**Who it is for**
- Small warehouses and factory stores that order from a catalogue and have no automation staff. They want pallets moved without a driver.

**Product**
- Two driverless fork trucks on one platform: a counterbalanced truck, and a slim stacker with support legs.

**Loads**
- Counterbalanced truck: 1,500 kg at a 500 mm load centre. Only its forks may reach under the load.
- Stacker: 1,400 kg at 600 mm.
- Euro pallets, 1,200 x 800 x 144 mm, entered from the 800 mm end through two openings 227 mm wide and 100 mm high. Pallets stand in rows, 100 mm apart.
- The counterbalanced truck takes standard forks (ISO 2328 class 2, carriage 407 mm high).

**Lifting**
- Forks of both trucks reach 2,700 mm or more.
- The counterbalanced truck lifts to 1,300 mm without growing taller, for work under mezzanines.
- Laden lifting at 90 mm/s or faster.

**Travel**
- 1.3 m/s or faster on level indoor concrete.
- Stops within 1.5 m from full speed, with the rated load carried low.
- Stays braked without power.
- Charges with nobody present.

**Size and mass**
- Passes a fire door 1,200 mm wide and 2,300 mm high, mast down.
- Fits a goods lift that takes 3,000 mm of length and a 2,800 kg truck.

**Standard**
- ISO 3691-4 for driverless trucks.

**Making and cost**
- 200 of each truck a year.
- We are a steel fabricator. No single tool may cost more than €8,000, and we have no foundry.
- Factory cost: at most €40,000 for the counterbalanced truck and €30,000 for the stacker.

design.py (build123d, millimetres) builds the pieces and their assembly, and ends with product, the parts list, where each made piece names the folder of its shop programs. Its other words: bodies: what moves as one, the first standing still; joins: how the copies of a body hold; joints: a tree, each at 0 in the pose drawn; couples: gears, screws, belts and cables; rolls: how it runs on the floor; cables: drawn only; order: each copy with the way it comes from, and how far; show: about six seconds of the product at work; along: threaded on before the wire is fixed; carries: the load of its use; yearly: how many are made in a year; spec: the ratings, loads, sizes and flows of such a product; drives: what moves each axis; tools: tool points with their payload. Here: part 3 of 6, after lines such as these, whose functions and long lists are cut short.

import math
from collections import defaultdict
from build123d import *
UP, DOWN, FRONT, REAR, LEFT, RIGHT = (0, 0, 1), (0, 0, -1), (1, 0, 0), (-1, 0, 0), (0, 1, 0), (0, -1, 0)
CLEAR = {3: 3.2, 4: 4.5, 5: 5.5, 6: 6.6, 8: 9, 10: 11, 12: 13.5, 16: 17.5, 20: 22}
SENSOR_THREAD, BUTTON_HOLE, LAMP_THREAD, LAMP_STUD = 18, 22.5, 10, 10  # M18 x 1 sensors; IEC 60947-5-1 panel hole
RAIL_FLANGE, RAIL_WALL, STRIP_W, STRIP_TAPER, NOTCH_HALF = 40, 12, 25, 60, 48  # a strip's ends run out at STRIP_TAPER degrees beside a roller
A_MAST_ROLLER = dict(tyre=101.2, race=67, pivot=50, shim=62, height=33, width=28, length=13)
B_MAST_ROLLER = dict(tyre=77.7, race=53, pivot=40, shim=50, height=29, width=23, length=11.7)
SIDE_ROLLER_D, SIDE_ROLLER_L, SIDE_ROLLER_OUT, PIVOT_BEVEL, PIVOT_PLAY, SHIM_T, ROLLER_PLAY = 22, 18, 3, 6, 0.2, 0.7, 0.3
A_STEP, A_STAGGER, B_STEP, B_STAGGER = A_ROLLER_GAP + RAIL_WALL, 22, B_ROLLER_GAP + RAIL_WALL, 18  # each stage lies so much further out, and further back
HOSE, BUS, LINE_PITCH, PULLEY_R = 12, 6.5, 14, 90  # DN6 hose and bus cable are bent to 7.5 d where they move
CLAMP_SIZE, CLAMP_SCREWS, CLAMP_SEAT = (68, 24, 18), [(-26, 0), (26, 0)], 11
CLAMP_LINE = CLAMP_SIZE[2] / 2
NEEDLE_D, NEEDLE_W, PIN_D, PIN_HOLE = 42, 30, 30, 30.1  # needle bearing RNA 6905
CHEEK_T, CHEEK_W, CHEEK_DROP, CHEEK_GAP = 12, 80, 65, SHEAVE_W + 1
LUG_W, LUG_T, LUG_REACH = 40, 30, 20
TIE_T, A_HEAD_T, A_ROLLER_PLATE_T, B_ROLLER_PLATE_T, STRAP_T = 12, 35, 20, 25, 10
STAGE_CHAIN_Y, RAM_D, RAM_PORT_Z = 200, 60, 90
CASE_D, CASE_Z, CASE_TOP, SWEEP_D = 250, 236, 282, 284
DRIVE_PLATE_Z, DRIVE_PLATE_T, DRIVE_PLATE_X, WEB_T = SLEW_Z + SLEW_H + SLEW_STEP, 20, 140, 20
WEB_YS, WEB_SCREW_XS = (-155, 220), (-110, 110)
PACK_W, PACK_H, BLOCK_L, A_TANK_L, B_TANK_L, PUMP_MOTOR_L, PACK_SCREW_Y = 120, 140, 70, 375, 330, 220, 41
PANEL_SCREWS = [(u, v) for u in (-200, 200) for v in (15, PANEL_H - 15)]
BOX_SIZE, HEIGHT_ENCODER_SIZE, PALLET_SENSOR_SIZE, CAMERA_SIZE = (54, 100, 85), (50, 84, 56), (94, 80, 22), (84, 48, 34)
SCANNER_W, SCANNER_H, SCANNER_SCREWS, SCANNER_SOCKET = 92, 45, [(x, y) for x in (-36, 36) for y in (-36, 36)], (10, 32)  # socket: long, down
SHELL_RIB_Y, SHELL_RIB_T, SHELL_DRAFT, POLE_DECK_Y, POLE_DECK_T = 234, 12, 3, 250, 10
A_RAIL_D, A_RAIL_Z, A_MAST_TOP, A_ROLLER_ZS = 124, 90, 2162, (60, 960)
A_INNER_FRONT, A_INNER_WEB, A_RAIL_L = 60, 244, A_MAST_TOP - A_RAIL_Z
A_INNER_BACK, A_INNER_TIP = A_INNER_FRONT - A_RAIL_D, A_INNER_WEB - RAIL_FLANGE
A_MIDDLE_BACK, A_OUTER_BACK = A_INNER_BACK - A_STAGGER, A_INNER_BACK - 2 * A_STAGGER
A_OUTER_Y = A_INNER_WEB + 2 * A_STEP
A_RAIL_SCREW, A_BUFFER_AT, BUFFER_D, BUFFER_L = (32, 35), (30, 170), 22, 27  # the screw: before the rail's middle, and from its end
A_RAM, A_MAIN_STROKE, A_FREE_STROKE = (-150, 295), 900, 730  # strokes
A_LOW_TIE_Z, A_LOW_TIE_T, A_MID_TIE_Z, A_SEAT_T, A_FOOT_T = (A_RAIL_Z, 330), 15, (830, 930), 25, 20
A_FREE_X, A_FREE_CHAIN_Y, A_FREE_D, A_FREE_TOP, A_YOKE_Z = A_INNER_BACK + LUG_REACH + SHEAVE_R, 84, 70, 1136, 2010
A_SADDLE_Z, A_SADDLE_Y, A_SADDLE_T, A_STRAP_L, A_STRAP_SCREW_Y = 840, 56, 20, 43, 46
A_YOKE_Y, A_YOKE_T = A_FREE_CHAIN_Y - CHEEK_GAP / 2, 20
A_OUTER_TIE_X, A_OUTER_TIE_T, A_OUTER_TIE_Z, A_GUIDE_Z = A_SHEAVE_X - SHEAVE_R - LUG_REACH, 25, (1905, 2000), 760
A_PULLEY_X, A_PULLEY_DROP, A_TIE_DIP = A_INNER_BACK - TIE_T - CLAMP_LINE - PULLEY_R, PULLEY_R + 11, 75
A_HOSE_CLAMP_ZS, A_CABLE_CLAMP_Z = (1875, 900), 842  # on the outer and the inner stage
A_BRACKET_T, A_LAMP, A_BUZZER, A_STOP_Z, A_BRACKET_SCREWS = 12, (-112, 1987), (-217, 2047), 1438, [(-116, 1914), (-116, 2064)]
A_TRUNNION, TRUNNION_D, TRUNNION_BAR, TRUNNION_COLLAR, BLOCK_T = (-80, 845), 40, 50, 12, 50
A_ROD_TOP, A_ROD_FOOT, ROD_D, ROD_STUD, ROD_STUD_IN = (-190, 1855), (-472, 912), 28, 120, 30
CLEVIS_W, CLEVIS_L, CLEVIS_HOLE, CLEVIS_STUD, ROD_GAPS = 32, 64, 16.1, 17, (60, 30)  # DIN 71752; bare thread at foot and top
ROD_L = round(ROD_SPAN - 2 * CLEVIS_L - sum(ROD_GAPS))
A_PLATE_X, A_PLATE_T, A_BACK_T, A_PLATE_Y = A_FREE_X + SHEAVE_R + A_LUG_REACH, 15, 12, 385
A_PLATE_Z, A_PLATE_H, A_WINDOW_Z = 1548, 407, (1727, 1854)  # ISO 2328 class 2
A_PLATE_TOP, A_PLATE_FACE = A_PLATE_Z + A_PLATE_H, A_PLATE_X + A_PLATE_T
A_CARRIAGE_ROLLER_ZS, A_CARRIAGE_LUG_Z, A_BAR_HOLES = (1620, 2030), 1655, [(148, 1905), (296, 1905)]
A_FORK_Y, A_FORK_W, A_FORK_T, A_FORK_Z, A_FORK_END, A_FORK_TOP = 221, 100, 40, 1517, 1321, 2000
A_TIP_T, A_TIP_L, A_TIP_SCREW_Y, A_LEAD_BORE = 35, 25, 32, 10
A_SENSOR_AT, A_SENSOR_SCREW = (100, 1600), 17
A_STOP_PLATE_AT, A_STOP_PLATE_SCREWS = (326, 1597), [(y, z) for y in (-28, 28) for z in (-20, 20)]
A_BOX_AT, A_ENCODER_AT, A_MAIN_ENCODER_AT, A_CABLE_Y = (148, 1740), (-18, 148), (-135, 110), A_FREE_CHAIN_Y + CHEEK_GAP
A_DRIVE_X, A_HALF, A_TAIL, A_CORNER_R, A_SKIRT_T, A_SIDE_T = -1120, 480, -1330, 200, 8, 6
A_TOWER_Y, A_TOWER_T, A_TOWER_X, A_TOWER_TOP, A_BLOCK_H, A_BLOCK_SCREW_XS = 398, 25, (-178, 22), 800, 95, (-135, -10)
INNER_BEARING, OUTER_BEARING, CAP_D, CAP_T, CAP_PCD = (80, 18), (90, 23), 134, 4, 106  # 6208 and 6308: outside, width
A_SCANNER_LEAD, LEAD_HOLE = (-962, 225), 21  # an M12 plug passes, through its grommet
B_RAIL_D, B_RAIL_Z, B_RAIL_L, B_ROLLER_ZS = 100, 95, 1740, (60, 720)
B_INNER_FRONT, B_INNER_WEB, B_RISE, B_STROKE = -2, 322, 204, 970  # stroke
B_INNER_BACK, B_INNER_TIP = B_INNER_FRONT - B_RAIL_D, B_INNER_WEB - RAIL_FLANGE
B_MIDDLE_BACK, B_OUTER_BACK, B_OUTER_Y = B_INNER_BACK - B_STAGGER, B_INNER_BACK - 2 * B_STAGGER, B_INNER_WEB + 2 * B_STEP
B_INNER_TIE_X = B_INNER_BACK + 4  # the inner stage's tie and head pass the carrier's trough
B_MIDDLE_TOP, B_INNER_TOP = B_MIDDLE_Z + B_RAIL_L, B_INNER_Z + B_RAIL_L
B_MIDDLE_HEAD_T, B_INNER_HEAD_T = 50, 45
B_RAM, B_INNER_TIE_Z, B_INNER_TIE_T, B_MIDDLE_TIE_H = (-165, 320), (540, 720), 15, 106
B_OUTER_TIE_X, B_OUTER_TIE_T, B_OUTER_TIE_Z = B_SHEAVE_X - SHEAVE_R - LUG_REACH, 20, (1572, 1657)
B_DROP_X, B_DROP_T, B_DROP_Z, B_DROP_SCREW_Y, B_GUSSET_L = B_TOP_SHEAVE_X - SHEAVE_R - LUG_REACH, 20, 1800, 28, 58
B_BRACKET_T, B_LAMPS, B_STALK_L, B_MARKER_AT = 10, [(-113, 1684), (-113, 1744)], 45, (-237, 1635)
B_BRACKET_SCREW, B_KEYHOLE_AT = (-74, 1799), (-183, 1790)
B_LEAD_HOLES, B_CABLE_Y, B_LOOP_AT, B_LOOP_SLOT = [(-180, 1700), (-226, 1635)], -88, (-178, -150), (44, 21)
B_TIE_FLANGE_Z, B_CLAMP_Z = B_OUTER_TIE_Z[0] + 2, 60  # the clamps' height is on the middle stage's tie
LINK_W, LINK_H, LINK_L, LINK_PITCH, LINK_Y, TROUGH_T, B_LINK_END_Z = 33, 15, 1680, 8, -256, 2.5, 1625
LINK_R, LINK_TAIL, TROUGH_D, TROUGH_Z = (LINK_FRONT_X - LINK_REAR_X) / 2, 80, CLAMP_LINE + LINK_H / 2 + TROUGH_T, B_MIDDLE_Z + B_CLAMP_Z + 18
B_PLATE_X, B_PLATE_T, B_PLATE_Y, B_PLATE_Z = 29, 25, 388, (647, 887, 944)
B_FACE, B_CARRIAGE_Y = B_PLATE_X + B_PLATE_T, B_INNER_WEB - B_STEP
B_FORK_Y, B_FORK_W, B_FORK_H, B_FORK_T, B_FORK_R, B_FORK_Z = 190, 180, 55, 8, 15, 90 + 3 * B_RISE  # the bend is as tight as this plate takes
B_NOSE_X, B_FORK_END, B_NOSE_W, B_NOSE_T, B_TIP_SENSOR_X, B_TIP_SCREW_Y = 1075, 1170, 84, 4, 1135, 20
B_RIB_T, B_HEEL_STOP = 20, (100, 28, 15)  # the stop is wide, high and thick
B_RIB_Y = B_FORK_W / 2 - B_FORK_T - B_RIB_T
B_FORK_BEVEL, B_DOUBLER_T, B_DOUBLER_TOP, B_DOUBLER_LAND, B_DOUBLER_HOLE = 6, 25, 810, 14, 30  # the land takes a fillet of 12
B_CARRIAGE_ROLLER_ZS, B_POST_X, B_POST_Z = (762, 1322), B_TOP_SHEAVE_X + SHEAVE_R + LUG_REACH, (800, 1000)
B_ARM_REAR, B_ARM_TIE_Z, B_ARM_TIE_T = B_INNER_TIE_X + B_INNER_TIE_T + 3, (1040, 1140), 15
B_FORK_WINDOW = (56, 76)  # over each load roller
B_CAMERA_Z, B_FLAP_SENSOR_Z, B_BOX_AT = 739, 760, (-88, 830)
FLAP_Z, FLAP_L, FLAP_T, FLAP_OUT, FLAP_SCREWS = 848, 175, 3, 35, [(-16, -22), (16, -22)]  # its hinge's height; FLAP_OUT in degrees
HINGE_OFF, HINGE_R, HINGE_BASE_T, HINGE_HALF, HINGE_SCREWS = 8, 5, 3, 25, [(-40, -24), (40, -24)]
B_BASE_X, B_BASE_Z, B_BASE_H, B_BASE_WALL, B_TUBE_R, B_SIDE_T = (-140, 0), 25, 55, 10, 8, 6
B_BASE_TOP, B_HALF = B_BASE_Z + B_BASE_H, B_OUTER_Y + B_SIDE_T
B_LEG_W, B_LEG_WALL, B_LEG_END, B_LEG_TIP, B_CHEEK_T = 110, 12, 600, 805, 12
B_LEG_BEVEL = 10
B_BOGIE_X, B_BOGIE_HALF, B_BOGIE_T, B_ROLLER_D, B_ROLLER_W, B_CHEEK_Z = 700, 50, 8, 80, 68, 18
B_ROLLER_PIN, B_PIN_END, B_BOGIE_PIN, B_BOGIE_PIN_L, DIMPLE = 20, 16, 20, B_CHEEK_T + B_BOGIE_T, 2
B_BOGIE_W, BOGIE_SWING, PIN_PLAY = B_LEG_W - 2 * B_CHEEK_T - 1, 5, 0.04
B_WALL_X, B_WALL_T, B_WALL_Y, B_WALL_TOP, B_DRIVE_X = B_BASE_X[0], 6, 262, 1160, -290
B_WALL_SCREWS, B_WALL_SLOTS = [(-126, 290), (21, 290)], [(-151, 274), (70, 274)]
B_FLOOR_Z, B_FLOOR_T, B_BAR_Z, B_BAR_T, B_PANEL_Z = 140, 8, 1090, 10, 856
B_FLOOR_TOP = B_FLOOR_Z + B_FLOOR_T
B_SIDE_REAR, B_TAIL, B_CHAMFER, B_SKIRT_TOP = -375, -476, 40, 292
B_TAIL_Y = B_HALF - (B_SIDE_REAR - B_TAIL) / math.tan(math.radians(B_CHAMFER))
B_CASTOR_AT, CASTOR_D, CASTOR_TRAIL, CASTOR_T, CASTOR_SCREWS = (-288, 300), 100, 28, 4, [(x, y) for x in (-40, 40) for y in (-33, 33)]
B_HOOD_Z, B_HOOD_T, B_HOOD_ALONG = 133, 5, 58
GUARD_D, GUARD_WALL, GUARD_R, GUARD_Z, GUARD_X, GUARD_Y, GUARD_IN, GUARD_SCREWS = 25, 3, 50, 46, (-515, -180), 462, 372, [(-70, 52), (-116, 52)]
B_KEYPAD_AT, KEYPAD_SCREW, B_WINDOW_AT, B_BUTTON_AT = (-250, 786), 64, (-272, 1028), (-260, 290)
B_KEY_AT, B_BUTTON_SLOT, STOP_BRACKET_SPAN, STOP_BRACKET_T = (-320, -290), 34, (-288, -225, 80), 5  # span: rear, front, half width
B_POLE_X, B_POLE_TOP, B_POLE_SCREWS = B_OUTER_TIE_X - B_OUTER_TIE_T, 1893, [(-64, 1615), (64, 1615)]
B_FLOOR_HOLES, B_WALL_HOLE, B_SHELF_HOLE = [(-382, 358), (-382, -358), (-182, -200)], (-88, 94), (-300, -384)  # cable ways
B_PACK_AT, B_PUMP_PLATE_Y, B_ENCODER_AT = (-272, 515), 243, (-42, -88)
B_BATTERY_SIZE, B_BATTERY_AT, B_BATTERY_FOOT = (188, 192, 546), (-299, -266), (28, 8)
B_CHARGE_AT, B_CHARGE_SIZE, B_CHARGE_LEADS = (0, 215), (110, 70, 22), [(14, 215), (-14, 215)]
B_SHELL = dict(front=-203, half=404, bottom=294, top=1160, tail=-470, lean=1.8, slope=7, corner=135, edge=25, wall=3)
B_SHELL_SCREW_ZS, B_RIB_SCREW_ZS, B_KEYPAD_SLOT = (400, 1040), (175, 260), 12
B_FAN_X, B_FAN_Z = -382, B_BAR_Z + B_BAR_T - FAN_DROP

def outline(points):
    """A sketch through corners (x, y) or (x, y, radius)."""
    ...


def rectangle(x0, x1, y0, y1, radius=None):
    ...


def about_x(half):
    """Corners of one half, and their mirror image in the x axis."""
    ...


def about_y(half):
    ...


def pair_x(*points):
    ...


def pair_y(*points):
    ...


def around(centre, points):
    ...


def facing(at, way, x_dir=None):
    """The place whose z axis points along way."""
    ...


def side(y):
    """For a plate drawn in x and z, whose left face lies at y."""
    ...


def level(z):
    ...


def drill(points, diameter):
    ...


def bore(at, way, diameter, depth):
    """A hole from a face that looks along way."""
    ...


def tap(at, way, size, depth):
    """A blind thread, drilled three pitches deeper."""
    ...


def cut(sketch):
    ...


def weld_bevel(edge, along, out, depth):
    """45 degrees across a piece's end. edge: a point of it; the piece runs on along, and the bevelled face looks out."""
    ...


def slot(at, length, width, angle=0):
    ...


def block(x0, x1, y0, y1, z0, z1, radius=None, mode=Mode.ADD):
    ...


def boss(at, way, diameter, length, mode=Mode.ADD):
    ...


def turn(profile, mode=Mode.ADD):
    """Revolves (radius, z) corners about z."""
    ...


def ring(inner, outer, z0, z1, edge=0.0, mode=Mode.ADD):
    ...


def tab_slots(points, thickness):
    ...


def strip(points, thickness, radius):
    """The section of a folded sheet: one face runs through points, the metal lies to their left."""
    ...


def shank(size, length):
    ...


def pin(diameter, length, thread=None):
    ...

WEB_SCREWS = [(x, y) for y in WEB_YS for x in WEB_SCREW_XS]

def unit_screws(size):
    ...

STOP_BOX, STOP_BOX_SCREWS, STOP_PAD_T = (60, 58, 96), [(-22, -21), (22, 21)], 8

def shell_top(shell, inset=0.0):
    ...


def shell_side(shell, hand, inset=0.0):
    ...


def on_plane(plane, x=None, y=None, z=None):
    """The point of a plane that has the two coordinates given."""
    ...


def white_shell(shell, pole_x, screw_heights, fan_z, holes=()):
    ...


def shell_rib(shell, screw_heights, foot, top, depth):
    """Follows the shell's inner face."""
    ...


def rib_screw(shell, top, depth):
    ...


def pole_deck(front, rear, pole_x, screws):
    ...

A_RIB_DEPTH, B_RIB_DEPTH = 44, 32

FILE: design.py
# ================================================================ truck A: mast
def make_a_mast_foot():
    """A tongue reaches under the carriage, for the encoder that reads the forks' height"""
    front, bar, (x, y), (w, h, _) = A_OUTER_BACK + A_RAIL_D, -105, A_ENCODER_AT, HEIGHT_ENCODER_SIZE
    with BuildPart() as p:
        extrude(outline(about_x([(-190, A_OUTER_Y, 10), (front, A_OUTER_Y), (front, A_INNER_TIP + 4), (bar, A_INNER_TIP + 4, 20)])), A_FOOT_T)
        block(bar - 10, x + h / 2 + 2, y - w / 2 - 2, y + w / 2 + 2, 0, A_FOOT_T, 5)
        drill(pair_y(A_RAM), CLEAR[12])
        drill(around(A_MAIN_ENCODER_AT, unit_screws(HEIGHT_ENCODER_SIZE)), 5)
        drill(around(A_ENCODER_AT, [(v, u) for u, v in unit_screws(HEIGHT_ENCODER_SIZE)]), 5)
    return p.part


def make_a_ram_guide():
    with BuildPart() as p:
        extrude(outline(about_x([(-192, A_OUTER_Y, 10), (A_OUTER_BACK, A_OUTER_Y), (A_OUTER_BACK, 255), (-124, 240)])), STRAP_T)
        drill(pair_y(A_RAM), RAM_D + 0.6)
    return p.part


def make_a_mast_bracket():
    (x, z), low = A_ROD_TOP, A_OUTER_TIE_Z[0]
    with BuildPart() as p:
        extrude(outline([(-258, low), (x - 22, low), (x - 22, z - 22, 20), (x + 22, z - 22, 20), (x + 22, 1880), (-88, 1880), (-88, 2080),
                         (-162, 2080), (-176, A_MAST_TOP), (-258, A_MAST_TOP)]), A_BRACKET_T)
        drill([A_ROD_TOP], CLEVIS_HOLE)
        drill([A_LAMP, A_BUZZER], LAMP_THREAD)
        drill(A_BRACKET_SCREWS, 6)
    return p.part


def make_a_outer_tie():
    """It dips under the hose pulley."""
    low, top = A_OUTER_TIE_Z
    with BuildPart() as p:
        extrude(outline(about_y([(60, low - A_TIE_DIP, 40), (170, low, 40), (A_OUTER_Y, low), (A_OUTER_Y, top), (150, top, 40),
                                 (40, top - A_TIE_DIP, 40)])), A_OUTER_TIE_T)
    return p.part


def make_clamp_pad():
    with BuildPart() as p:
        extrude(rectangle(-45, 45, -20, 20, 4), TIE_T)
        drill(CLAMP_SCREWS, 6)
    return p.part


def make_stop_pad():
    with BuildPart() as p:
        extrude(rectangle(-32, 32, -31, 31, 4), STOP_PAD_T)
        drill(STOP_BOX_SCREWS, 5)
    return p.part


def make_trunnion():
    """Its collar is chamfered for the two welds that hold it in its pad."""
    r, big, end = TRUNNION_D / 2 - 0.05, TRUNNION_BAR / 2, TRUNNION_COLLAR + BLOCK_T
    with BuildPart() as p:
        turn([(0, 0), (big - 4, 0), (big, 4), (big, TRUNNION_COLLAR - 4), (big - 4, TRUNNION_COLLAR), (r, TRUNNION_COLLAR), (r, end - 1),
              (r - 1, end), (0, end)])
        tap((0, 0, end), UP, 8, 18)
    return p.part


def make_trunnion_pad():
    """Doubles the rail's web round the trunnion."""
    with BuildPart() as p:
        extrude(rectangle(A_OUTER_BACK - 12, A_OUTER_BACK + A_RAIL_D - 6, A_TOWER_TOP + 3, A_TOWER_TOP + A_BLOCK_H, 8), STRAP_T)
        drill([A_TRUNNION], TRUNNION_BAR)
    return p.part


def make_trunnion_cap():
    with BuildPart() as p:
        ring(CLEAR[8], 84, 0, CAP_T)
    return p.part


def trunnion_block(screw_z):
    (rear, front), top = A_TOWER_X, A_TOWER_TOP + A_BLOCK_H
    with BuildPart() as p:
        extrude(outline([(rear, A_TOWER_TOP), (front, A_TOWER_TOP), (front, top), (rear, top, 30)]), BLOCK_T)
        drill([A_TRUNNION], TRUNNION_D)
        for x in A_BLOCK_SCREW_XS:
            bore((x, top, screw_z), LEFT, CLEAR[12], A_BLOCK_H)
    return p.part


def make_left_trunnion_block():
    return trunnion_block(A_TOWER_T / 2)


def make_right_trunnion_block():
    return trunnion_block(BLOCK_T - A_TOWER_T / 2)


def make_tie_rod():
    with BuildPart() as p:
        ring(0, ROD_D, 0, ROD_L)
        tap((0, 0, 0), DOWN, 16, ROD_STUD_IN + 6)
        tap((0, 0, ROD_L), UP, 16, ROD_STUD_IN + 36)
    return p.part


def make_clevis():
    """DIN 71752: the pin lies along y at the origin, the thread toward +z."""
    half = CLEVIS_W / 2
    with BuildPart() as p:
        block(-half, half, -half, half, -19, 40, 3)
        boss((0, 0, 40), UP, 26, CLEVIS_L - 40)
        block(-half, half, -half / 2, half / 2, -19, CLEVIS_W, mode=Mode.SUBTRACT)
        bore((0, half, 0), LEFT, 16, CLEVIS_W)
        bore((0, 0, CLEVIS_L), UP, 16, CLEVIS_L - CLEVIS_W)
    return p.part


def make_clevis_pin():
    """DIN 1445, with its stud end."""
    with BuildPart() as p:
        ring(0, 25, 0, 6, 0.5)
        shank(15.95, CLEVIS_W)
        shank(12, CLEVIS_W + CLEVIS_STUD)
    return p.part


def head_tie(thickness, front, rear, end_rear, half, ram, end_front):
    """The middle stage's top: it carries the sheaves, and is notched for the inner stage's chain lugs."""
    a, b = STAGE_CHAIN_Y - CHEEK_GAP / 2, STAGE_CHAIN_Y + CHEEK_GAP / 2
    with BuildPart(mode=Mode.PRIVATE) as p:
        extrude(outline(about_x([(rear, b + 25), (end_rear, b + 45), (end_rear, half), *end_front, (front[0], b), (front[1], b, 10),
                                 (front[1], a, 10), (front[0], a)])), thickness)
        drill(pair_y(ram), CLEAR[12])
    return p.part


def make_a_middle_head():
    tip = A_OUTER_Y - RAIL_FLANGE - 4
    with BuildPart() as p:
        add(head_tie(A_HEAD_T, (A_MIDDLE_BACK, A_INNER_BACK - A_LOW_TIE_T - LUG_W - 3), -192, -184, A_OUTER_Y - 4, A_RAM,
                     [(A_OUTER_BACK - 4, A_OUTER_Y - 4), (A_OUTER_BACK - 4, tip), (A_MIDDLE_BACK, tip)]))
    return p.part


def make_a_middle_tie():
    half = A_INNER_TIE_Y + A_STEP
    with BuildPart() as p:
        extrude(rectangle(-half, half, A_RAIL_Z + 10, A_RAIL_Z + 130), TIE_T)
    return p.part


def make_a_inner_head():
    with BuildPart() as p:
        extrude(rectangle(A_INNER_BACK, A_INNER_FRONT, -A_INNER_TIP, A_INNER_TIP), A_SEAT_T)
        drill(pair_y(A_BUFFER_AT), CLEAR[8])
    return p.part


def make_buffer():
    """Hangs under z = 0, over the carriage."""
    with BuildPart() as p:
        ring(0, BUFFER_D, -BUFFER_L, 0, 1)
        bore((0, 0, 0), UP, 8, 18)
    return p.part


A_INNER_TIE_Y = A_INNER_WEB - 4


def make_a_inner_low_tie():
    with BuildPart() as p:
        extrude(rectangle(-A_INNER_TIE_Y, A_INNER_TIE_Y, *A_LOW_TIE_Z), A_LOW_TIE_T)
        drill([(0, A_RAIL_Z + A_SEAT_T + RAM_PORT_Z)], 40)  # reaches the hose's banjo bolt
    return p.part


def make_a_inner_mid_tie():
    with BuildPart() as p:
        extrude(rectangle(-A_INNER_TIE_Y, A_INNER_TIE_Y, *A_MID_TIE_Z), TIE_T)
        for at in [(0, A_HOSE_CLAMP_ZS[1])] + pair_x((A_CABLE_Y, A_CABLE_CLAMP_Z)):
            drill(around(at, CLAMP_SCREWS), 6)
    return p.part


def make_a_ram_seat():
    with BuildPart() as p:
        extrude(outline(about_x([(A_INNER_BACK, 120), (-20, 120), (A_FREE_X + 44, 40, 15)])), A_SEAT_T)
        drill([(A_FREE_X, 0)], CLEAR[12])
    return p.part


def make_a_ram_seat_rib():
    low = A_RAIL_Z + A_SEAT_T
    with BuildPart() as p:
        extrude(outline([(A_INNER_BACK, low), (28, low), (28, low + 15), (A_INNER_BACK + 15, low + 150), (A_INNER_BACK, low + 150)]), TIE_T)
    return p.part


def make_ram_saddle():
    with BuildPart() as p:
        extrude(rectangle(A_INNER_BACK - A_FREE_X, -1, -A_SADDLE_Y, A_SADDLE_Y), A_SADDLE_T)
        drill([(0, 0)], A_FREE_D)
        for y in (A_STRAP_SCREW_Y, -A_STRAP_SCREW_Y):
            tap((-1, y, A_SADDLE_T / 2), FRONT, 8, 18)
    return p.part


def make_ram_strap():
    with BuildPart() as p:
        extrude(outline(about_x([(1, A_SADDLE_Y), (24, A_SADDLE_Y), (24, 38), (A_STRAP_L + 3, 22, 15)])), A_SADDLE_T)
        drill([(0, 0)], A_FREE_D)
        for y in (A_STRAP_SCREW_Y, -A_STRAP_SCREW_Y):
            bore((24, y, A_SADDLE_T / 2), FRONT, CLEAR[8], 23)
    return p.part


def make_yoke_top():
    with BuildPart() as p:
        extrude(rectangle(-CHEEK_W / 2, CHEEK_W / 2, -A_YOKE_Y, A_YOKE_Y), A_YOKE_T)
        drill([(0, 0)], CLEAR[12])
    return p.part


YOKE_PIN_L = 2 * A_CABLE_Y + CHEEK_GAP


def make_yoke_pin():
    return pin(PIN_D, YOKE_PIN_L, 12)


# ================================================================ truck A: carriage and forks
A_LOCK_X, A_LOCK_W, A_LOCK_DEPTH, A_HOOK_H, A_HOOK_GAP = A_PLATE_X + A_PLATE_T / 2, 12.3, 8, 28, 3
A_FORK_TAPS = [((A_LOCK_X, A_FORK_TOP, A_FORK_W / 2), RIGHT, 12, A_FORK_TOP - A_PLATE_TOP),  # mouth, way, size, length
               ((A_LOCK_X, A_PLATE_Z - A_HOOK_H, A_FORK_W / 2), LEFT, 10, A_HOOK_H - A_HOOK_GAP),
               *(((A_FORK_END, A_FORK_Z - A_TIP_T / 2, A_FORK_W / 2 + s * A_TIP_SCREW_Y), REAR, 8, 20) for s in (1, -1))]

def make_a_carriage_plate():
    low, top, half = A_PLATE_Z, A_PLATE_TOP, A_LOCK_W / 2
    notch = [(A_FORK_Y + half, top), (A_FORK_Y + half, top - A_LOCK_DEPTH), (A_FORK_Y - half, top - A_LOCK_DEPTH), (A_FORK_Y - half, top)]  # one setting, for Euro pallets
    with BuildPart() as p:
        extrude(outline(about_y([(45, 1675, 15), (45, low), (A_PLATE_Y, low), (A_PLATE_Y, top - 28), (A_PLATE_Y - 12, top - 28),
                                 (A_PLATE_Y - 12, top), *notch])), A_PLATE_T)
        cut(rectangle(-175, 175, *A_WINDOW_Z, 8))
        drill(pair_x(*A_BAR_HOLES), 17)
        for s in (1, -1):
            cut(outline([(s * 300, 1708, 8), (s * 356, 1678, 8), (s * 356, 1812, 8), (s * 300, 1782, 8)]))
        for at in pair_x(A_SENSOR_AT):
            drill(around(at, pair_x((A_SENSOR_SCREW, 0))), 6)
            drill([at], LEAD_HOLE)
        for at in pair_x(A_STOP_PLATE_AT):
            drill(around(at, A_STOP_PLATE_SCREWS), 8)
    return p.part


def make_a_carriage_back():
    """One each side of the chains, drawn about its junction box."""
    y = A_BOX_AT[0]
    with BuildPart() as p:
        extrude(rectangle(118 - y, 270 - y, A_PLATE_Z + 17, A_PLATE_TOP - 16), A_BACK_T)
        drill(around((0, A_BOX_AT[1]), unit_screws(BOX_SIZE)), 5)
    return p.part


def make_a_roller_plate():
    x, (z0, z1), front = A_INNER_FRONT - A_RAIL_D / 2, A_CARRIAGE_ROLLER_ZS, A_PLATE_X - A_BACK_T
    with BuildPart() as p:
        extrude(outline([(x - 42, z0 - 50, 20), (front, z0 - 50), (front, A_PLATE_TOP - 30), (x + 42, A_PLATE_TOP - 14), (x + 42, z1 + 45, 30),
                         (x - 42, z1 + 45, 30)]), A_ROLLER_PLATE_T)
        drill([(x, z0), (x, z1)], A_MAST_ROLLER["pivot"] + PIVOT_PLAY)
    return p.part


def make_fork_stop():
    with BuildPart() as p:
        extrude(rectangle(-46, 46, -38, 38, 5), A_SKIRT_T)
        drill(A_STOP_PLATE_SCREWS, CLEAR[8])
    return p.part


def make_a_fork():
    """A fork maker's sensor fork: forged, with welded hooks, hardened and tempered, and deep-drilled along the blade's middle for the lead."""
    back, face, under, lip = A_PLATE_FACE, A_PLATE_FACE + A_FORK_T, A_FORK_Z - A_FORK_T, A_PLATE_X - 0.5
    hook, tip = lip - 16, (A_FORK_END, A_FORK_Z - A_TIP_T / 2, A_FORK_W / 2)
    with BuildPart() as p:
        extrude(outline([(back, under, 30), (900, under), (A_FORK_END, A_FORK_Z - A_TIP_T), (A_FORK_END, A_FORK_Z), (face, A_FORK_Z, 20),
                         (face, A_FORK_TOP, 6), (hook, A_FORK_TOP, 10),
                         (hook, A_PLATE_TOP - 13), (lip, A_PLATE_TOP - 13), (lip, A_PLATE_TOP), (back, A_PLATE_TOP),
                         (back, A_PLATE_Z - A_HOOK_GAP), (lip, A_PLATE_Z - A_HOOK_GAP), (lip, A_PLATE_Z + 13), (hook, A_PLATE_Z + 13),
                         (hook, A_PLATE_Z - A_HOOK_H, 10), (back, A_PLATE_Z - A_HOOK_H)]), A_FORK_W)
        bore(tip, FRONT, A_LEAD_BORE, A_FORK_END - back)
        bore(tip, FRONT, 21, 24)
        for start, way, size, length in A_FORK_TAPS:
            bore(start, tuple(-v for v in way), size, length)
    return p.part


def make_fork_tip():
    with BuildPart() as p:
        extrude(rectangle(-A_FORK_W / 2, A_FORK_W / 2, -A_TIP_T / 2, A_TIP_T / 2, 3), A_TIP_L)
        drill(pair_x((A_TIP_SCREW_Y, 0)), CLEAR[8])
        drill([(0, 0)], SENSOR_THREAD)
    return p.part


# ================================================================ truck B: chassis
B_POLE_DECK_SCREWS = pair_y((-176, 220), rib_screw(B_SHELL, B_BAR_Z + B_BAR_T, B_RIB_DEPTH))
B_CHAMFER_OUT = Vector(-math.cos(math.radians(B_CHAMFER)), math.sin(math.radians(B_CHAMFER)), 0)
B_HOOD_OUT = SCANNER_W / 2 + 4
B_PACK_SCREWS = around(B_PACK_AT, pair_x((PACK_SCREW_Y, 0)))
B_BATTERY_SCREWS = pair_y((-(B_BATTERY_SIZE[0] + B_BATTERY_FOOT[0]) / 2, 55))
B_DROP_SCREWS = pair_y((B_DROP_X - B_DROP_T / 2, B_DROP_SCREW_Y), (B_DROP_X - B_DROP_T - B_GUSSET_L + 14, B_DROP_SCREW_Y))
B_RIB_SCREWS = pair_x(*[(SHELL_RIB_Y + SHELL_RIB_T / 2, z) for z in B_RIB_SCREW_ZS])


def tube(width, wall, length):
    with BuildPart() as p:
        block(-width / 2, width / 2, -B_BASE_H / 2, B_BASE_H / 2, 0, length, B_TUBE_R)
        block(wall - width / 2, width / 2 - wall, wall - B_BASE_H / 2, B_BASE_H / 2 - wall, 0, length, mode=Mode.SUBTRACT)
    return p.part


def make_b_base():
    with BuildPart() as p:
        add(tube(B_BASE_X[1] - B_BASE_X[0], B_BASE_WALL, 2 * B_OUTER_Y))
        for x, y in around(B_ENCODER_AT, unit_screws(HEIGHT_ENCODER_SIZE)):
            bore((x - sum(B_BASE_X) / 2, B_BASE_H / 2, B_OUTER_Y - y), LEFT, 5, B_BASE_WALL)
    return p.part


def make_b_base_plug():
    """Stands inside the base tube's end, and takes the guard's screws."""
    (rear, front), inset = B_BASE_X, B_BASE_WALL + 5
    with BuildPart() as p:
        extrude(rectangle(rear + inset, front - inset, B_BASE_Z + inset, B_BASE_TOP - inset), TIE_T)
        drill(GUARD_SCREWS, 8)
    return p.part


def make_b_leg():
    """Its root is bevelled all round and welded through to the base tube; the welds are dressed flush above and below."""
    with BuildPart() as p:
        add(tube(B_LEG_W, B_LEG_WALL, B_LEG_END - B_BASE_X[1]))
        for s in (1, -1):
            weld_bevel((s * B_LEG_W / 2, 0, 0), UP, (s, 0, 0), B_LEG_BEVEL)
            weld_bevel((0, s * B_BASE_H / 2, 0), UP, (0, s, 0), B_LEG_BEVEL)
    return p.part


def make_b_leg_cheek():
    with BuildPart() as p:
        extrude(outline([(B_LEG_END, B_BASE_Z), (B_LEG_END + 30, B_BASE_Z), (B_LEG_END + 50, B_CHEEK_Z), (B_LEG_TIP - 45, B_CHEEK_Z),
                         (B_LEG_TIP - B_CHEEK_T, B_BASE_Z), (B_LEG_TIP - B_CHEEK_T, B_BASE_TOP), (B_LEG_END, B_BASE_TOP)]), B_CHEEK_T)
        drill([(B_BOGIE_X, B_ROLLER_D / 2)], B_BOGIE_PIN)
        bore((B_BOGIE_X, B_CHEEK_Z, B_CHEEK_T / 2), RIGHT, 6, B_ROLLER_D / 2 - B_CHEEK_Z)
    return p.part


def make_b_leg_nose():
    with BuildPart() as p:
        extrude(rectangle(-B_LEG_W / 2, B_LEG_W / 2, B_BASE_Z, B_BASE_TOP, 4), B_CHEEK_T)
    return p.part


def make_bogie_plate():
    with BuildPart() as p:
        extrude(rectangle(-B_BOGIE_HALF - 20, B_BOGIE_HALF + 20, -20, 20, 18), B_BOGIE_T)
        drill(pair_x((B_BOGIE_HALF, 0)), B_PIN_END)
        drill([(0, 0)], B_BOGIE_PIN)
    return p.part


def make_roller_pin():
    """Its shoulders space the bogie's plates, which the leg's cheeks keep on."""
    r, end, half = B_ROLLER_PIN / 2, (B_PIN_END - PIN_PLAY) / 2, B_BOGIE_W / 2
    with BuildPart() as p:
        turn(about_x([(0, half), (end - 1, half), (end, half - 1), (end, half - B_BOGIE_T), (r, half - B_BOGIE_T)]))
    return p.part


def make_bogie_pin():
    """One from each side; a set screw enters its dimple, and an M6 screw draws it out."""
    with BuildPart() as p:
        ring(0, B_BOGIE_PIN - PIN_PLAY, -B_BOGIE_PIN_L, 0, 1)
        tap((0, 0, 0), UP, 6, 10)
        bore((B_BOGIE_PIN / 2, 0, -B_CHEEK_T / 2), FRONT, CLEAR[6], DIMPLE)
    return p.part


def make_load_roller():
    with BuildPart() as p:
        ring(B_ROLLER_PIN + 0.05, B_ROLLER_D, -B_ROLLER_W / 2, B_ROLLER_W / 2, 3)
    return p.part


def make_b_side_plate():
    """Carries the mast's moment into the base tube's end."""
    with BuildPart() as p:
        extrude(outline([(36, B_BASE_Z), (36, B_BASE_TOP), (-18, B_BASE_TOP), (-18, 1144), (-41, 1144), (-208, 1167, 28), (-227, 892, 30),
                         (-290, 856, 30), (-294, 722, 30), (-242, 672, 30),
                         (-263, 304, 28), (B_SIDE_REAR, B_SKIRT_TOP), (B_SIDE_REAR, B_BASE_Z)]), B_SIDE_T)
        drill(GUARD_SCREWS, CLEAR[8])
        drill(around(B_KEYPAD_AT, pair_y((0, KEYPAD_SCREW))), 6)
        drill([B_KEYPAD_AT], 17)
    return p.part


def make_b_mast_pad():
    with BuildPart() as p:
        extrude(rectangle(-200, -30, B_WALL_Y + 8, B_OUTER_Y), B_RAIL_Z - B_BASE_TOP)
        drill([B_RAM], CLEAR[12])
    return p.part


def make_b_wall():
    with BuildPart() as p:
        extrude(rectangle(-B_WALL_Y, B_WALL_Y, B_BASE_Z + 15, B_WALL_TOP), B_WALL_T)
        cut(rectangle(156, 236, 195, 277, 8))
        for at in B_WALL_SLOTS:
            slot(at, 40, 12, 90)
        drill(B_WALL_SCREWS, 8)
        drill([B_WALL_HOLE], LEAD_HOLE)
        drill(around((0, B_PANEL_Z), PANEL_SCREWS), 6)
    return p.part


def make_b_floor():
    inside, front = B_TAIL + B_SIDE_T, B_WALL_X - B_WALL_T
    shift = B_SIDE_T * math.tan(math.radians(B_CHAMFER / 2)) + 1
    with BuildPart() as p:
        extrude(outline(about_x([(front, B_WALL_Y), (-204, B_WALL_Y), (-204, B_OUTER_Y), (B_SIDE_REAR + 5, B_OUTER_Y),
                                 (inside, B_TAIL_Y - shift - 2)])), B_FLOOR_T)
        drill([(B_DRIVE_X, 0)], SWEEP_D - 6)
        cut(rectangle(B_DRIVE_X, 0, -70, 70))
        for at in pair_y(B_CASTOR_AT):
            drill(around(at, CASTOR_SCREWS), 8)
        drill(B_FLOOR_HOLES, LEAD_HOLE)
        tab_slots(around((B_DRIVE_X, 0), WEB_SCREWS), WEB_T)
    return p.part


def make_b_battery_shelf():
    (x, _), inner = B_BATTERY_AT, WEB_YS[0] - WEB_T / 2
    front, rear = x + B_BATTERY_SIZE[0] / 2, x - B_BATTERY_SIZE[0] / 2 - B_BATTERY_FOOT[0] - 4
    with BuildPart() as p:
        extrude(outline([(front, inner), (front, -B_OUTER_Y), (B_SIDE_REAR + 10, -B_OUTER_Y), (rear, 70 - B_OUTER_Y), (rear, inner)]), B_FLOOR_T)
        drill(around(B_BATTERY_AT, B_BATTERY_SCREWS), 8)
        drill([B_SHELF_HOLE], LEAD_HOLE)
    return p.part


def make_b_skirt():
    start = Vector(B_SIDE_REAR, B_HALF) + Vector(-B_CHAMFER_OUT.Y, B_CHAMFER_OUT.X) * 7.3
    with BuildPart() as p:
        extrude(level(B_BASE_Z) * strip(about_x([(start.X, start.Y), (B_TAIL, B_TAIL_Y)]), B_SIDE_T, 8), B_SKIRT_TOP - B_BASE_Z, dir=UP)
        for points, diameter in ((around(B_CHARGE_AT, unit_screws(B_CHARGE_SIZE)), 5), (B_CHARGE_LEADS, 17), (B_RIB_SCREWS, CLEAR[6])):
            for y, z in points:
                bore((B_TAIL, y, z), REAR, diameter, B_SIDE_T)
        for s in (1, -1):
            at = hood_place(s).position
            bore((at.X, at.Y, B_HOOD_Z - SCANNER_SOCKET[1]), (B_CHAMFER_OUT.X, s * B_CHAMFER_OUT.Y, 0), LEAD_HOLE, B_SIDE_T)
    return p.part


def hood_place(hand):
    """On the skirt's chamfer, with x pointing out."""
    at = Vector(B_SIDE_REAR, B_HALF, B_HOOD_Z) + Vector(-B_CHAMFER_OUT.Y, B_CHAMFER_OUT.X) * B_HOOD_ALONG
    return facing((at.X, hand * at.Y, at.Z), UP, (B_CHAMFER_OUT.X, hand * B_CHAMFER_OUT.Y, 0))


def make_scanner_hood():
    with BuildPart() as p:
        extrude(outline(about_x([(0, 50), (B_HOOD_OUT + 52, 50, 14)])), B_HOOD_T)
        drill(around((B_HOOD_OUT, 0), SCANNER_SCREWS), 5)
    return p.part


def make_b_top_bar():
    with BuildPart() as p:
        extrude(rectangle(-200, B_WALL_X - B_WALL_T, -B_RAM[1] + 34, B_RAM[1] - 34), B_BAR_T)
        drill(B_POLE_DECK_SCREWS[:2], 6)
        slot(B_LOOP_AT, *B_LOOP_SLOT, 90)
    return p.part


def make_b_pump_plate():
    (x, z), wall = B_PACK_AT, B_WALL_X - B_WALL_T
    with BuildPart() as p:
        extrude(outline([(x - 66, B_FLOOR_TOP), (x + 66, B_FLOOR_TOP), (x + 66, z - 40, 10), (wall, z - 40), (wall, z + 30), (x - 66, z + 30, 10)]),
                B_SIDE_T)
        drill(B_PACK_SCREWS, CLEAR[10])
    return p.part


def make_b_shell_rib():
    inside = B_TAIL + B_SIDE_T
    with BuildPart() as p:
        add(shell_rib(B_SHELL, B_SHELL_SCREW_ZS, [(inside + 38, B_FLOOR_TOP), (inside, B_FLOOR_TOP), (inside, B_SKIRT_TOP - 10),
                                                  (inside + 4, B_SKIRT_TOP - 6)], B_BAR_Z + B_BAR_T, B_RIB_DEPTH))
        for z in B_RIB_SCREW_ZS:
            tap((inside, z, SHELL_RIB_T / 2), REAR, 6, 16)
    return p.part


def make_b_pole_deck():
    with BuildPart() as p:
        add(pole_deck(-154, B_POLE_DECK_SCREWS[2][0] - 10, B_POLE_X, B_POLE_DECK_SCREWS))
        slot(B_LOOP_AT, *B_LOOP_SLOT, 90)
    return p.part


def b_button_seat(y):
    """On the stop bracket, 1 under the shell."""
    seat = shell_top(B_SHELL, B_SHELL["wall"] + 1)
    return facing(on_plane(seat, B_BUTTON_AT[0], y), seat.z_dir)


def make_stop_bracket():
    """Stands on the pole deck, and takes the blow on a stop button."""
    (rear, front, half), seat = STOP_BRACKET_SPAN, Plane(b_button_seat(0))
    corners = [(front, B_BAR_Z + B_BAR_T + POLE_DECK_T)] + [(x, on_plane(seat, x, 0).Z) for x in (front, rear)]
    with BuildPart() as p:
        extrude(Plane.XZ * strip(corners, STOP_BRACKET_T, STOP_BRACKET_T), half, both=True)
        bore(seat.origin + seat.z_dir, seat.z_dir, BUTTON_HOLE, STOP_BRACKET_T + 2)
    return p.part


def b_shell_holes():
    """For the key switch, and for the leads of the status lamps."""
    left, right, top = shell_side(B_SHELL, 1), shell_side(B_SHELL, -1), shell_top(B_SHELL)
    leads = [(on_plane(plane, x=B_WINDOW_AT[0], z=B_WINDOW_AT[1]), plane.z_dir, 11) for plane in (left, right)]
    return leads + [(on_plane(top, *B_KEY_AT), top.z_dir, BUTTON_HOLE)]


def make_b_shell():
    x, z = B_KEYPAD_AT
    with BuildPart() as p:
        add(white_shell(B_SHELL, B_POLE_X, B_SHELL_SCREW_ZS, B_FAN_Z, b_shell_holes()))
        half = B_KEYPAD_SLOT / 2  # open slots behind the side plates let the shell slide off the keypads' leads
        extrude(Pos(x, 0, z) * Rot(0, B_SHELL["lean"], 0) * Plane.XZ.location * rectangle(-half, 100, -half, half), B_HALF, both=True, mode=Mode.SUBTRACT)
        with BuildSketch(Plane.XY.offset(B_SHELL["top"])):  # and open slots in its top, off the stop buttons
            with Locations(*pair_y((B_SHELL["front"], B_BUTTON_AT[1]))):
                SlotCenterToCenter(2 * (B_SHELL["front"] - B_BUTTON_AT[0]), B_BUTTON_SLOT)
        extrude(amount=20, both=True, mode=Mode.SUBTRACT)
    return p.part


def make_guard_tube():
    """Its ends are trimmed after bending, and stop in its feet."""
    rear, front = GUARD_X
    with BuildPart() as p:
        with BuildLine() as path:
            FilletPolyline(*about_x([(front, GUARD_IN), (front, GUARD_Y), (rear, GUARD_Y)]), radius=GUARD_R)
        with BuildSketch(Plane((front, GUARD_IN, 0), z_dir=LEFT)):
            Circle(GUARD_D / 2)
            Circle(GUARD_D / 2 - GUARD_WALL, mode=Mode.SUBTRACT)
        sweep(path=path.line)
        cut(rectangle(front - GUARD_D, front + GUARD_D, -B_HALF, B_HALF))
    return p.part


def make_guard_foot():
    with BuildPart() as p:
        extrude(rectangle(GUARD_X[1] - 22, -52, B_BASE_Z, 72, 6), B_SIDE_T)
        drill([(GUARD_X[1], GUARD_Z)], GUARD_D + 1.2)
        drill(GUARD_SCREWS, CLEAR[8])
    return p.part


def make_castor_plate():
    with BuildPart() as p:
        block(-52, 52, -44, 44, -CASTOR_T, 0, 8)
        ring(0, 30, -22, -CASTOR_T)
        ring(0, 50, -22, -18)
        drill(CASTOR_SCREWS, CLEAR[8])
    return p.part


def make_castor_fork():
    axle = CASTOR_D / 2 - B_FLOOR_Z
    with BuildPart() as p:
        ring(0, 66, -30, -6.1)
        ring(0, 30.1, -22.1, 0, mode=Mode.SUBTRACT)
        ring(0, 50.1, -22.1, -17.9, mode=Mode.SUBTRACT)
        for y in (25, -20.3):
            extrude(side(y) * outline([(-20, -28), (20, -28), (14 - CASTOR_TRAIL, axle - 14, 10), (-16 - CASTOR_TRAIL, axle - 14, 10)]), 4.7)
        boss((-CASTOR_TRAIL, -25, axle), LEFT, 12, 50)
    return p.part


def make_castor_wheel():
    with BuildPart() as p:
        ring(12.1, CASTOR_D, -20, 20, 3)
    return p.part


# ================================================================ truck B: mast
def make_b_mast_bracket():
    low, top = B_OUTER_TIE_Z[0], B_RAIL_Z + B_RAIL_L
    with BuildPart() as p:
        extrude(outline([(-50, low), (-155, low), (-258, low + 8), (-258, 1660), (-228, 1690), (-226, 1733), (-203, top, 10), (-50, top)]),
                B_BRACKET_T)
        slot(B_KEYHOLE_AT, 44, 11, 90)
        slot((B_KEYHOLE_AT[0], B_KEYHOLE_AT[1] - 12), 24, 16, 90)
        drill([B_BRACKET_SCREW], 6)
        drill(B_LAMPS, LAMP_THREAD)
        drill(B_LEAD_HOLES, 9)
    return p.part


def make_b_outer_tie():
    with BuildPart() as p:
        extrude(rectangle(-B_OUTER_Y, B_OUTER_Y, B_TIE_FLANGE_Z, B_OUTER_TIE_Z[1]), B_OUTER_TIE_T)
        drill(B_POLE_SCREWS, CLEAR[8])
        drill(pair_x((100, 1620), (150, 1620)), 26)
        drill(around((LINK_Y, B_LINK_END_Z), CLAMP_SCREWS), 6)
    return p.part


def make_b_tie_flange():
    """Makes an angle of the outer tie, and takes the chains' anchors."""
    rear, half = B_OUTER_TIE_X, LINK_W / 2 + 4
    with BuildPart() as p:
        extrude(rectangle(rear, rear + LUG_W, -B_OUTER_Y, B_OUTER_Y), LUG_T)
        cut(rectangle(rear - 10, rear + 2 * CLAMP_LINE, LINK_Y - half, LINK_Y + half, 5))
        drill(pair_y((rear + LUG_REACH, STAGE_CHAIN_Y)), CLEAR[16])
    return p.part


def make_b_middle_head():
    tip = B_OUTER_Y - RAIL_FLANGE - 4
    with BuildPart() as p:
        add(head_tie(B_MIDDLE_HEAD_T, (B_MIDDLE_BACK, B_INNER_TIE_X - LUG_W - 3), -210, -197, tip, B_RAM, [(B_MIDDLE_BACK, tip)]))
        drill(B_DROP_SCREWS, CLEAR[10])
    return p.part


def make_b_middle_tie():
    with BuildPart() as p:
        extrude(rectangle(-356, 356, 0, B_MIDDLE_TIE_H), TIE_T)
        for y in (LINK_Y, B_CABLE_Y):
            drill(around((y, B_CLAMP_Z), CLAMP_SCREWS), 6)
    return p.part


TROUGH_W, LINK_PLAY = LINK_W + 2 * TROUGH_T, 0.4


def make_carrier_trough():
    """A channel, open toward +y."""
    half = TROUGH_W / 2
    with BuildPart() as p:
        extrude(outline(about_y([(half, 0), (half, TROUGH_D), (half - TROUGH_T, TROUGH_D), (half - TROUGH_T, TROUGH_T)])), B_MIDDLE_TOP - 20 - TROUGH_Z)
    return p.part


def link_band(depth):
    inner, outer = LINK_R - depth / 2, LINK_R + depth / 2
    with BuildSketch(mode=Mode.PRIVATE) as sketch:
        with BuildLine():
            CenterArc((0, 0), outer, 0, 180)
            CenterArc((0, 0), inner, 0, 180)
            Line((-outer, 0), (-inner, 0))
            Polyline((inner, 0), (inner, -LINK_TAIL), (outer, -LINK_TAIL), (outer, 0))
        make_face()
    return sketch.sketch


def make_carrier_bend():
    """The links in the carrier's bend, drawn in x and z as one piece; its straight runs are drawn as strands"""
    with BuildPart() as p:
        extrude(link_band(LINK_H - LINK_PLAY), (LINK_W - LINK_PLAY) / 2, both=True)
        extrude(link_band(LINK_H - 5), LINK_W / 2 - 3, both=True, mode=Mode.SUBTRACT)
    return p.part


def make_carrier_end():
    w, h, _ = CLAMP_SIZE
    with BuildPart() as p:
        block(-w / 2, w / 2, -h / 2, h / 2, 0, CLAMP_SEAT, 3)
        block(-LINK_W / 2, LINK_W / 2, -h / 2, h / 2, 0, CLAMP_LINE + LINK_H / 2)
        for k in (-1, 0, 1):
            bore((k * LINK_PITCH, h / 2, CLAMP_LINE), LEFT, BUS - 0.3, h)
        drill(CLAMP_SCREWS, CLEAR[6])
    return p.part


def make_b_drop_plate():
    top = B_MIDDLE_TOP - B_MIDDLE_HEAD_T
    with BuildPart() as p:
        extrude(outline(about_y([(45, B_DROP_Z - 10, 8), (45, top)])), B_DROP_T)
        for y in (B_DROP_SCREW_Y, -B_DROP_SCREW_Y):
            tap((y, top, B_DROP_T / 2), LEFT, 10, 25)
    return p.part


def make_b_drop_gusset():
    top, front = B_MIDDLE_TOP - B_MIDDLE_HEAD_T, B_DROP_X - B_DROP_T
    with BuildPart() as p:
        extrude(outline([(front, B_DROP_Z), (front, top), (front - B_GUSSET_L, top), (front - B_GUSSET_L, top - 45), (front - 10, B_DROP_Z)]), B_DROP_T)
        tap((B_DROP_SCREWS[2][0], top, B_DROP_T / 2), LEFT, 10, 25)
    return p.part


def make_b_inner_head():
    """Its tongues reach into the rails, and are welded to their webs."""
    middle, half, web = B_INNER_FRONT - B_RAIL_D / 2, B_MAST_ROLLER["tyre"] // 2 - 1, B_INNER_WEB - RAIL_WALL
    with BuildPart() as p:
        extrude(outline(about_x([(B_INNER_FRONT, B_INNER_TIP), (middle + half, B_INNER_TIP), (middle + half, web), (middle - half, web),
                                 (middle - half, B_INNER_TIP), (B_INNER_TIE_X, B_INNER_TIP)])), B_INNER_HEAD_T)
    return p.part


def make_b_inner_tie():
    with BuildPart() as p:
        extrude(rectangle(-B_INNER_TIP, B_INNER_TIP, *B_INNER_TIE_Z), B_INNER_TIE_T)
    return p.part


# ================================================================ truck B: carriage and forks
def make_b_carriage_plate():
    (low, shoulder, top), gap, under = B_PLATE_Z, B_RIB_Y, B_FORK_Z - B_FORK_T
    with BuildPart() as p:
        extrude(outline(about_y([(B_FORK_Y - gap, low), (B_FORK_Y - gap, under), (B_FORK_Y + gap, under), (B_FORK_Y + gap, low),
                                 (B_PLATE_Y, low), (B_PLATE_Y, shoulder), (B_PLATE_Y - 24, shoulder), (B_PLATE_Y - 24, top, 5)])), B_PLATE_T)
        cut(rectangle(-43, 43, B_CAMERA_Z - 25, B_CAMERA_Z + 25, 5))
        drill(pair_x((54, B_CAMERA_Z)) + around(B_BOX_AT, unit_screws(BOX_SIZE)), 5)
        for y in (B_FORK_Y, -B_FORK_Y):
            slot((y, 886), 66, 18)  # as narrow as the laser cuts this plate
            drill(around((y, FLAP_Z), HINGE_SCREWS), 6)
            drill([(y, B_FLAP_SENSOR_Z)], SENSOR_THREAD)
    return p.part


def make_b_heel_doubler():
    """Backs the carriage plate over its two gaps for the legs, from roller plate to roller plate. It is fillet-welded all round,
    and dips under camera and junction box."""
    low, arch, dip = B_PLATE_Z[0] + B_DOUBLER_LAND, B_FORK_Z - B_FORK_T + B_DOUBLER_LAND, B_CAMERA_Z - 26 - B_DOUBLER_LAND
    inner, end = B_FORK_Y - B_RIB_Y - B_DOUBLER_LAND, B_CARRIAGE_Y - B_ROLLER_PLATE_T
    with BuildPart() as p:
        extrude(outline(about_y([(inner, low), (inner, arch, B_DOUBLER_LAND), (end, arch), (end, B_DOUBLER_TOP), (170, B_DOUBLER_TOP),
                                 (115, 755), (70, 755), (70, dip, B_DOUBLER_LAND)])), B_DOUBLER_T)
        drill(pair_x((B_FORK_Y, B_FLAP_SENSOR_Z)), B_DOUBLER_HOLE)
    return p.part


def make_b_carriage_cheek():
    with BuildPart() as p:
        extrude(rectangle(8, B_PLATE_X, *B_PLATE_Z[:2]), STRAP_T)
    return p.part


def make_b_roller_plate():
    """Its arm is deepest at the carriage plate's top, and tapers to the upper roller."""
    x, (z0, z1), (low, _, top) = B_INNER_FRONT - B_RAIL_D / 2, B_CARRIAGE_ROLLER_ZS, B_PLATE_Z
    with BuildPart() as p:
        extrude(outline([(B_ARM_REAR, z0 - 48, 15), (4, z0 - 48, 30), (4, low), (B_PLATE_X, low), (B_PLATE_X, top),
                         (x + 36, z1 + 40, 25), (B_ARM_REAR, z1 + 40, 25)]), B_ROLLER_PLATE_T)
        drill([(x, z0), (x, z1)], B_MAST_ROLLER["pivot"])
    return p.part


def make_b_carriage_tie():
    """Joins the roller plates' arms to a frame, against a load that stands to one side."""
    half = B_CARRIAGE_Y - B_ROLLER_PLATE_T
    with BuildPart() as p:
        extrude(rectangle(-half, half, *B_ARM_TIE_Z), B_ARM_TIE_T)
    return p.part


def make_b_chain_post():
    with BuildPart() as p:
        extrude(rectangle(-40, 40, B_POST_Z[0], B_POST_Z[1] + 12, 8), B_PLATE_X - B_POST_X)
    return p.part


def make_b_fork():
    """x runs from the heel, z = 0 is the top. The top is bevelled at the heel, welded through and dressed flush;
    the toes of the fillets round its bends and round the heel stop are ground."""
    half, flat, (long, wide) = B_FORK_W / 2, B_FORK_W / 2 - B_FORK_R - B_FORK_T, B_FORK_WINDOW
    with BuildPart() as p:
        extrude(Plane.YZ.offset(B_FACE) * strip(about_y([(half, -B_FORK_H), (half, 0)]), B_FORK_T, B_FORK_R), B_NOSE_X - B_FACE, dir=FRONT)
        relief = B_NOSE_X + B_FORK_T
        extrude(outline(about_x([(B_NOSE_X, flat - 1), (relief, flat - 1), (relief, half - 3), (B_FORK_END, B_NOSE_W / 2, 10)])), -B_FORK_T)
        weld_bevel((B_FACE, 0, 0), FRONT, UP, B_FORK_BEVEL)
        drill(pair_y((B_TIP_SENSOR_X - 14, B_TIP_SCREW_Y)), 5)
        for x in (B_BOGIE_X - B_BOGIE_HALF, B_BOGIE_X + B_BOGIE_HALF):  # the load rollers rise into these when their bogie tips
            cut(rectangle(x - long / 2, x + long / 2, -wide / 2, wide / 2, 8))
    return p.part


def make_b_fork_nose():
    """Runs out flush with the fork's sides."""
    with BuildPart() as p:
        extrude(level(-B_FORK_H) * strip(about_x([(B_NOSE_X + 2, -B_FORK_W / 2), (B_FORK_END, -B_NOSE_W / 2)]), B_NOSE_T, 6),
                B_FORK_H - B_FORK_T, dir=UP)
        block(B_FORK_END - 10, B_FORK_END + 1, -22, 22, -B_FORK_H - 1, -28, mode=Mode.SUBTRACT)
    return p.part


def make_b_fork_rib():
    """Doubles the fork's side, below its bend."""
    low, top = B_FORK_Z - B_FORK_H, B_FORK_Z - B_FORK_T - B_FORK_R
    with BuildPart() as p:
        extrude(outline([(B_FACE, low), (950, low), (950, low + 20), (450, top), (B_FACE, top)]), B_RIB_T)
    return p.part


def make_b_heel_stop():
    """The pallet meets it before the flap is quite home."""
    w, h, t = B_HEEL_STOP
    with BuildPart() as p:
        extrude(rectangle(-w / 2, w / 2, 0, h), t)
    return p.part

def make_pallet_flap():
    """Straddles its fork, and hangs from y = 0; the pallet folds it back in front of the sensor."""
    gap = B_FORK_W / 2 + 4
    with BuildPart() as p:
        extrude(outline(about_y([(gap, -108, 6), (gap, -FLAP_L, 4), (gap + 24, -FLAP_L, 4), (gap + 24, -74, 6), (48, -74, 6), (30, 0, 4)])), FLAP_T)
        drill(FLAP_SCREWS, CLEAR[5])
    return p.part


def make_hinge_base():
    """A spring hinge's fixed leaf; its pin lies along x."""
    face = HINGE_BASE_T - HINGE_OFF
    with BuildPart() as p:
        block(-48, 48, -36, 10, -HINGE_OFF, face, 4)
        for s in (1, -1):
            block(s * (HINGE_HALF + 0.2), s * (HINGE_HALF + 4), -3.2, 3.2, face, 3.2)
        boss((-HINGE_HALF - 1, 0, 0), FRONT, 5, 2 * HINGE_HALF + 2)
        drill(HINGE_SCREWS, CLEAR[6])
    return p.part


def make_hinge_leaf():
    """Its tail meets the fixed leaf when the flap is out."""
    tail = (HINGE_OFF - HINGE_BASE_T) / math.sin(math.radians(FLAP_OUT))
    with BuildPart() as p:
        block(-HINGE_HALF, HINGE_HALF, -34, tail, 0, HINGE_R)
        boss((-HINGE_HALF, 0, 0), FRONT, 2 * HINGE_R - 1, 2 * HINGE_HALF)
        bore((HINGE_HALF, 0, 0), FRONT, 5.1, 2 * HINGE_HALF)
        drill(FLAP_SCREWS, 5)
    return p.part


# ================================================================ the order of work: each copy's place, body and joins
PLACES, BODIES, JOINS, ORDER, JOINTS, COUPLES, DRIVES, CABLES = defaultdict(list), defaultdict(list), [], [], [], [], [], []
BODIES["A chassis"] = []
HERE = Location()


def world(frame, point):
    return [round(v, 3) for v in (frame * Pos(*point)).position]


def heading(frame, way):
    return [round(v, 5) for v in (frame * Pos(*way)).position - frame.position]
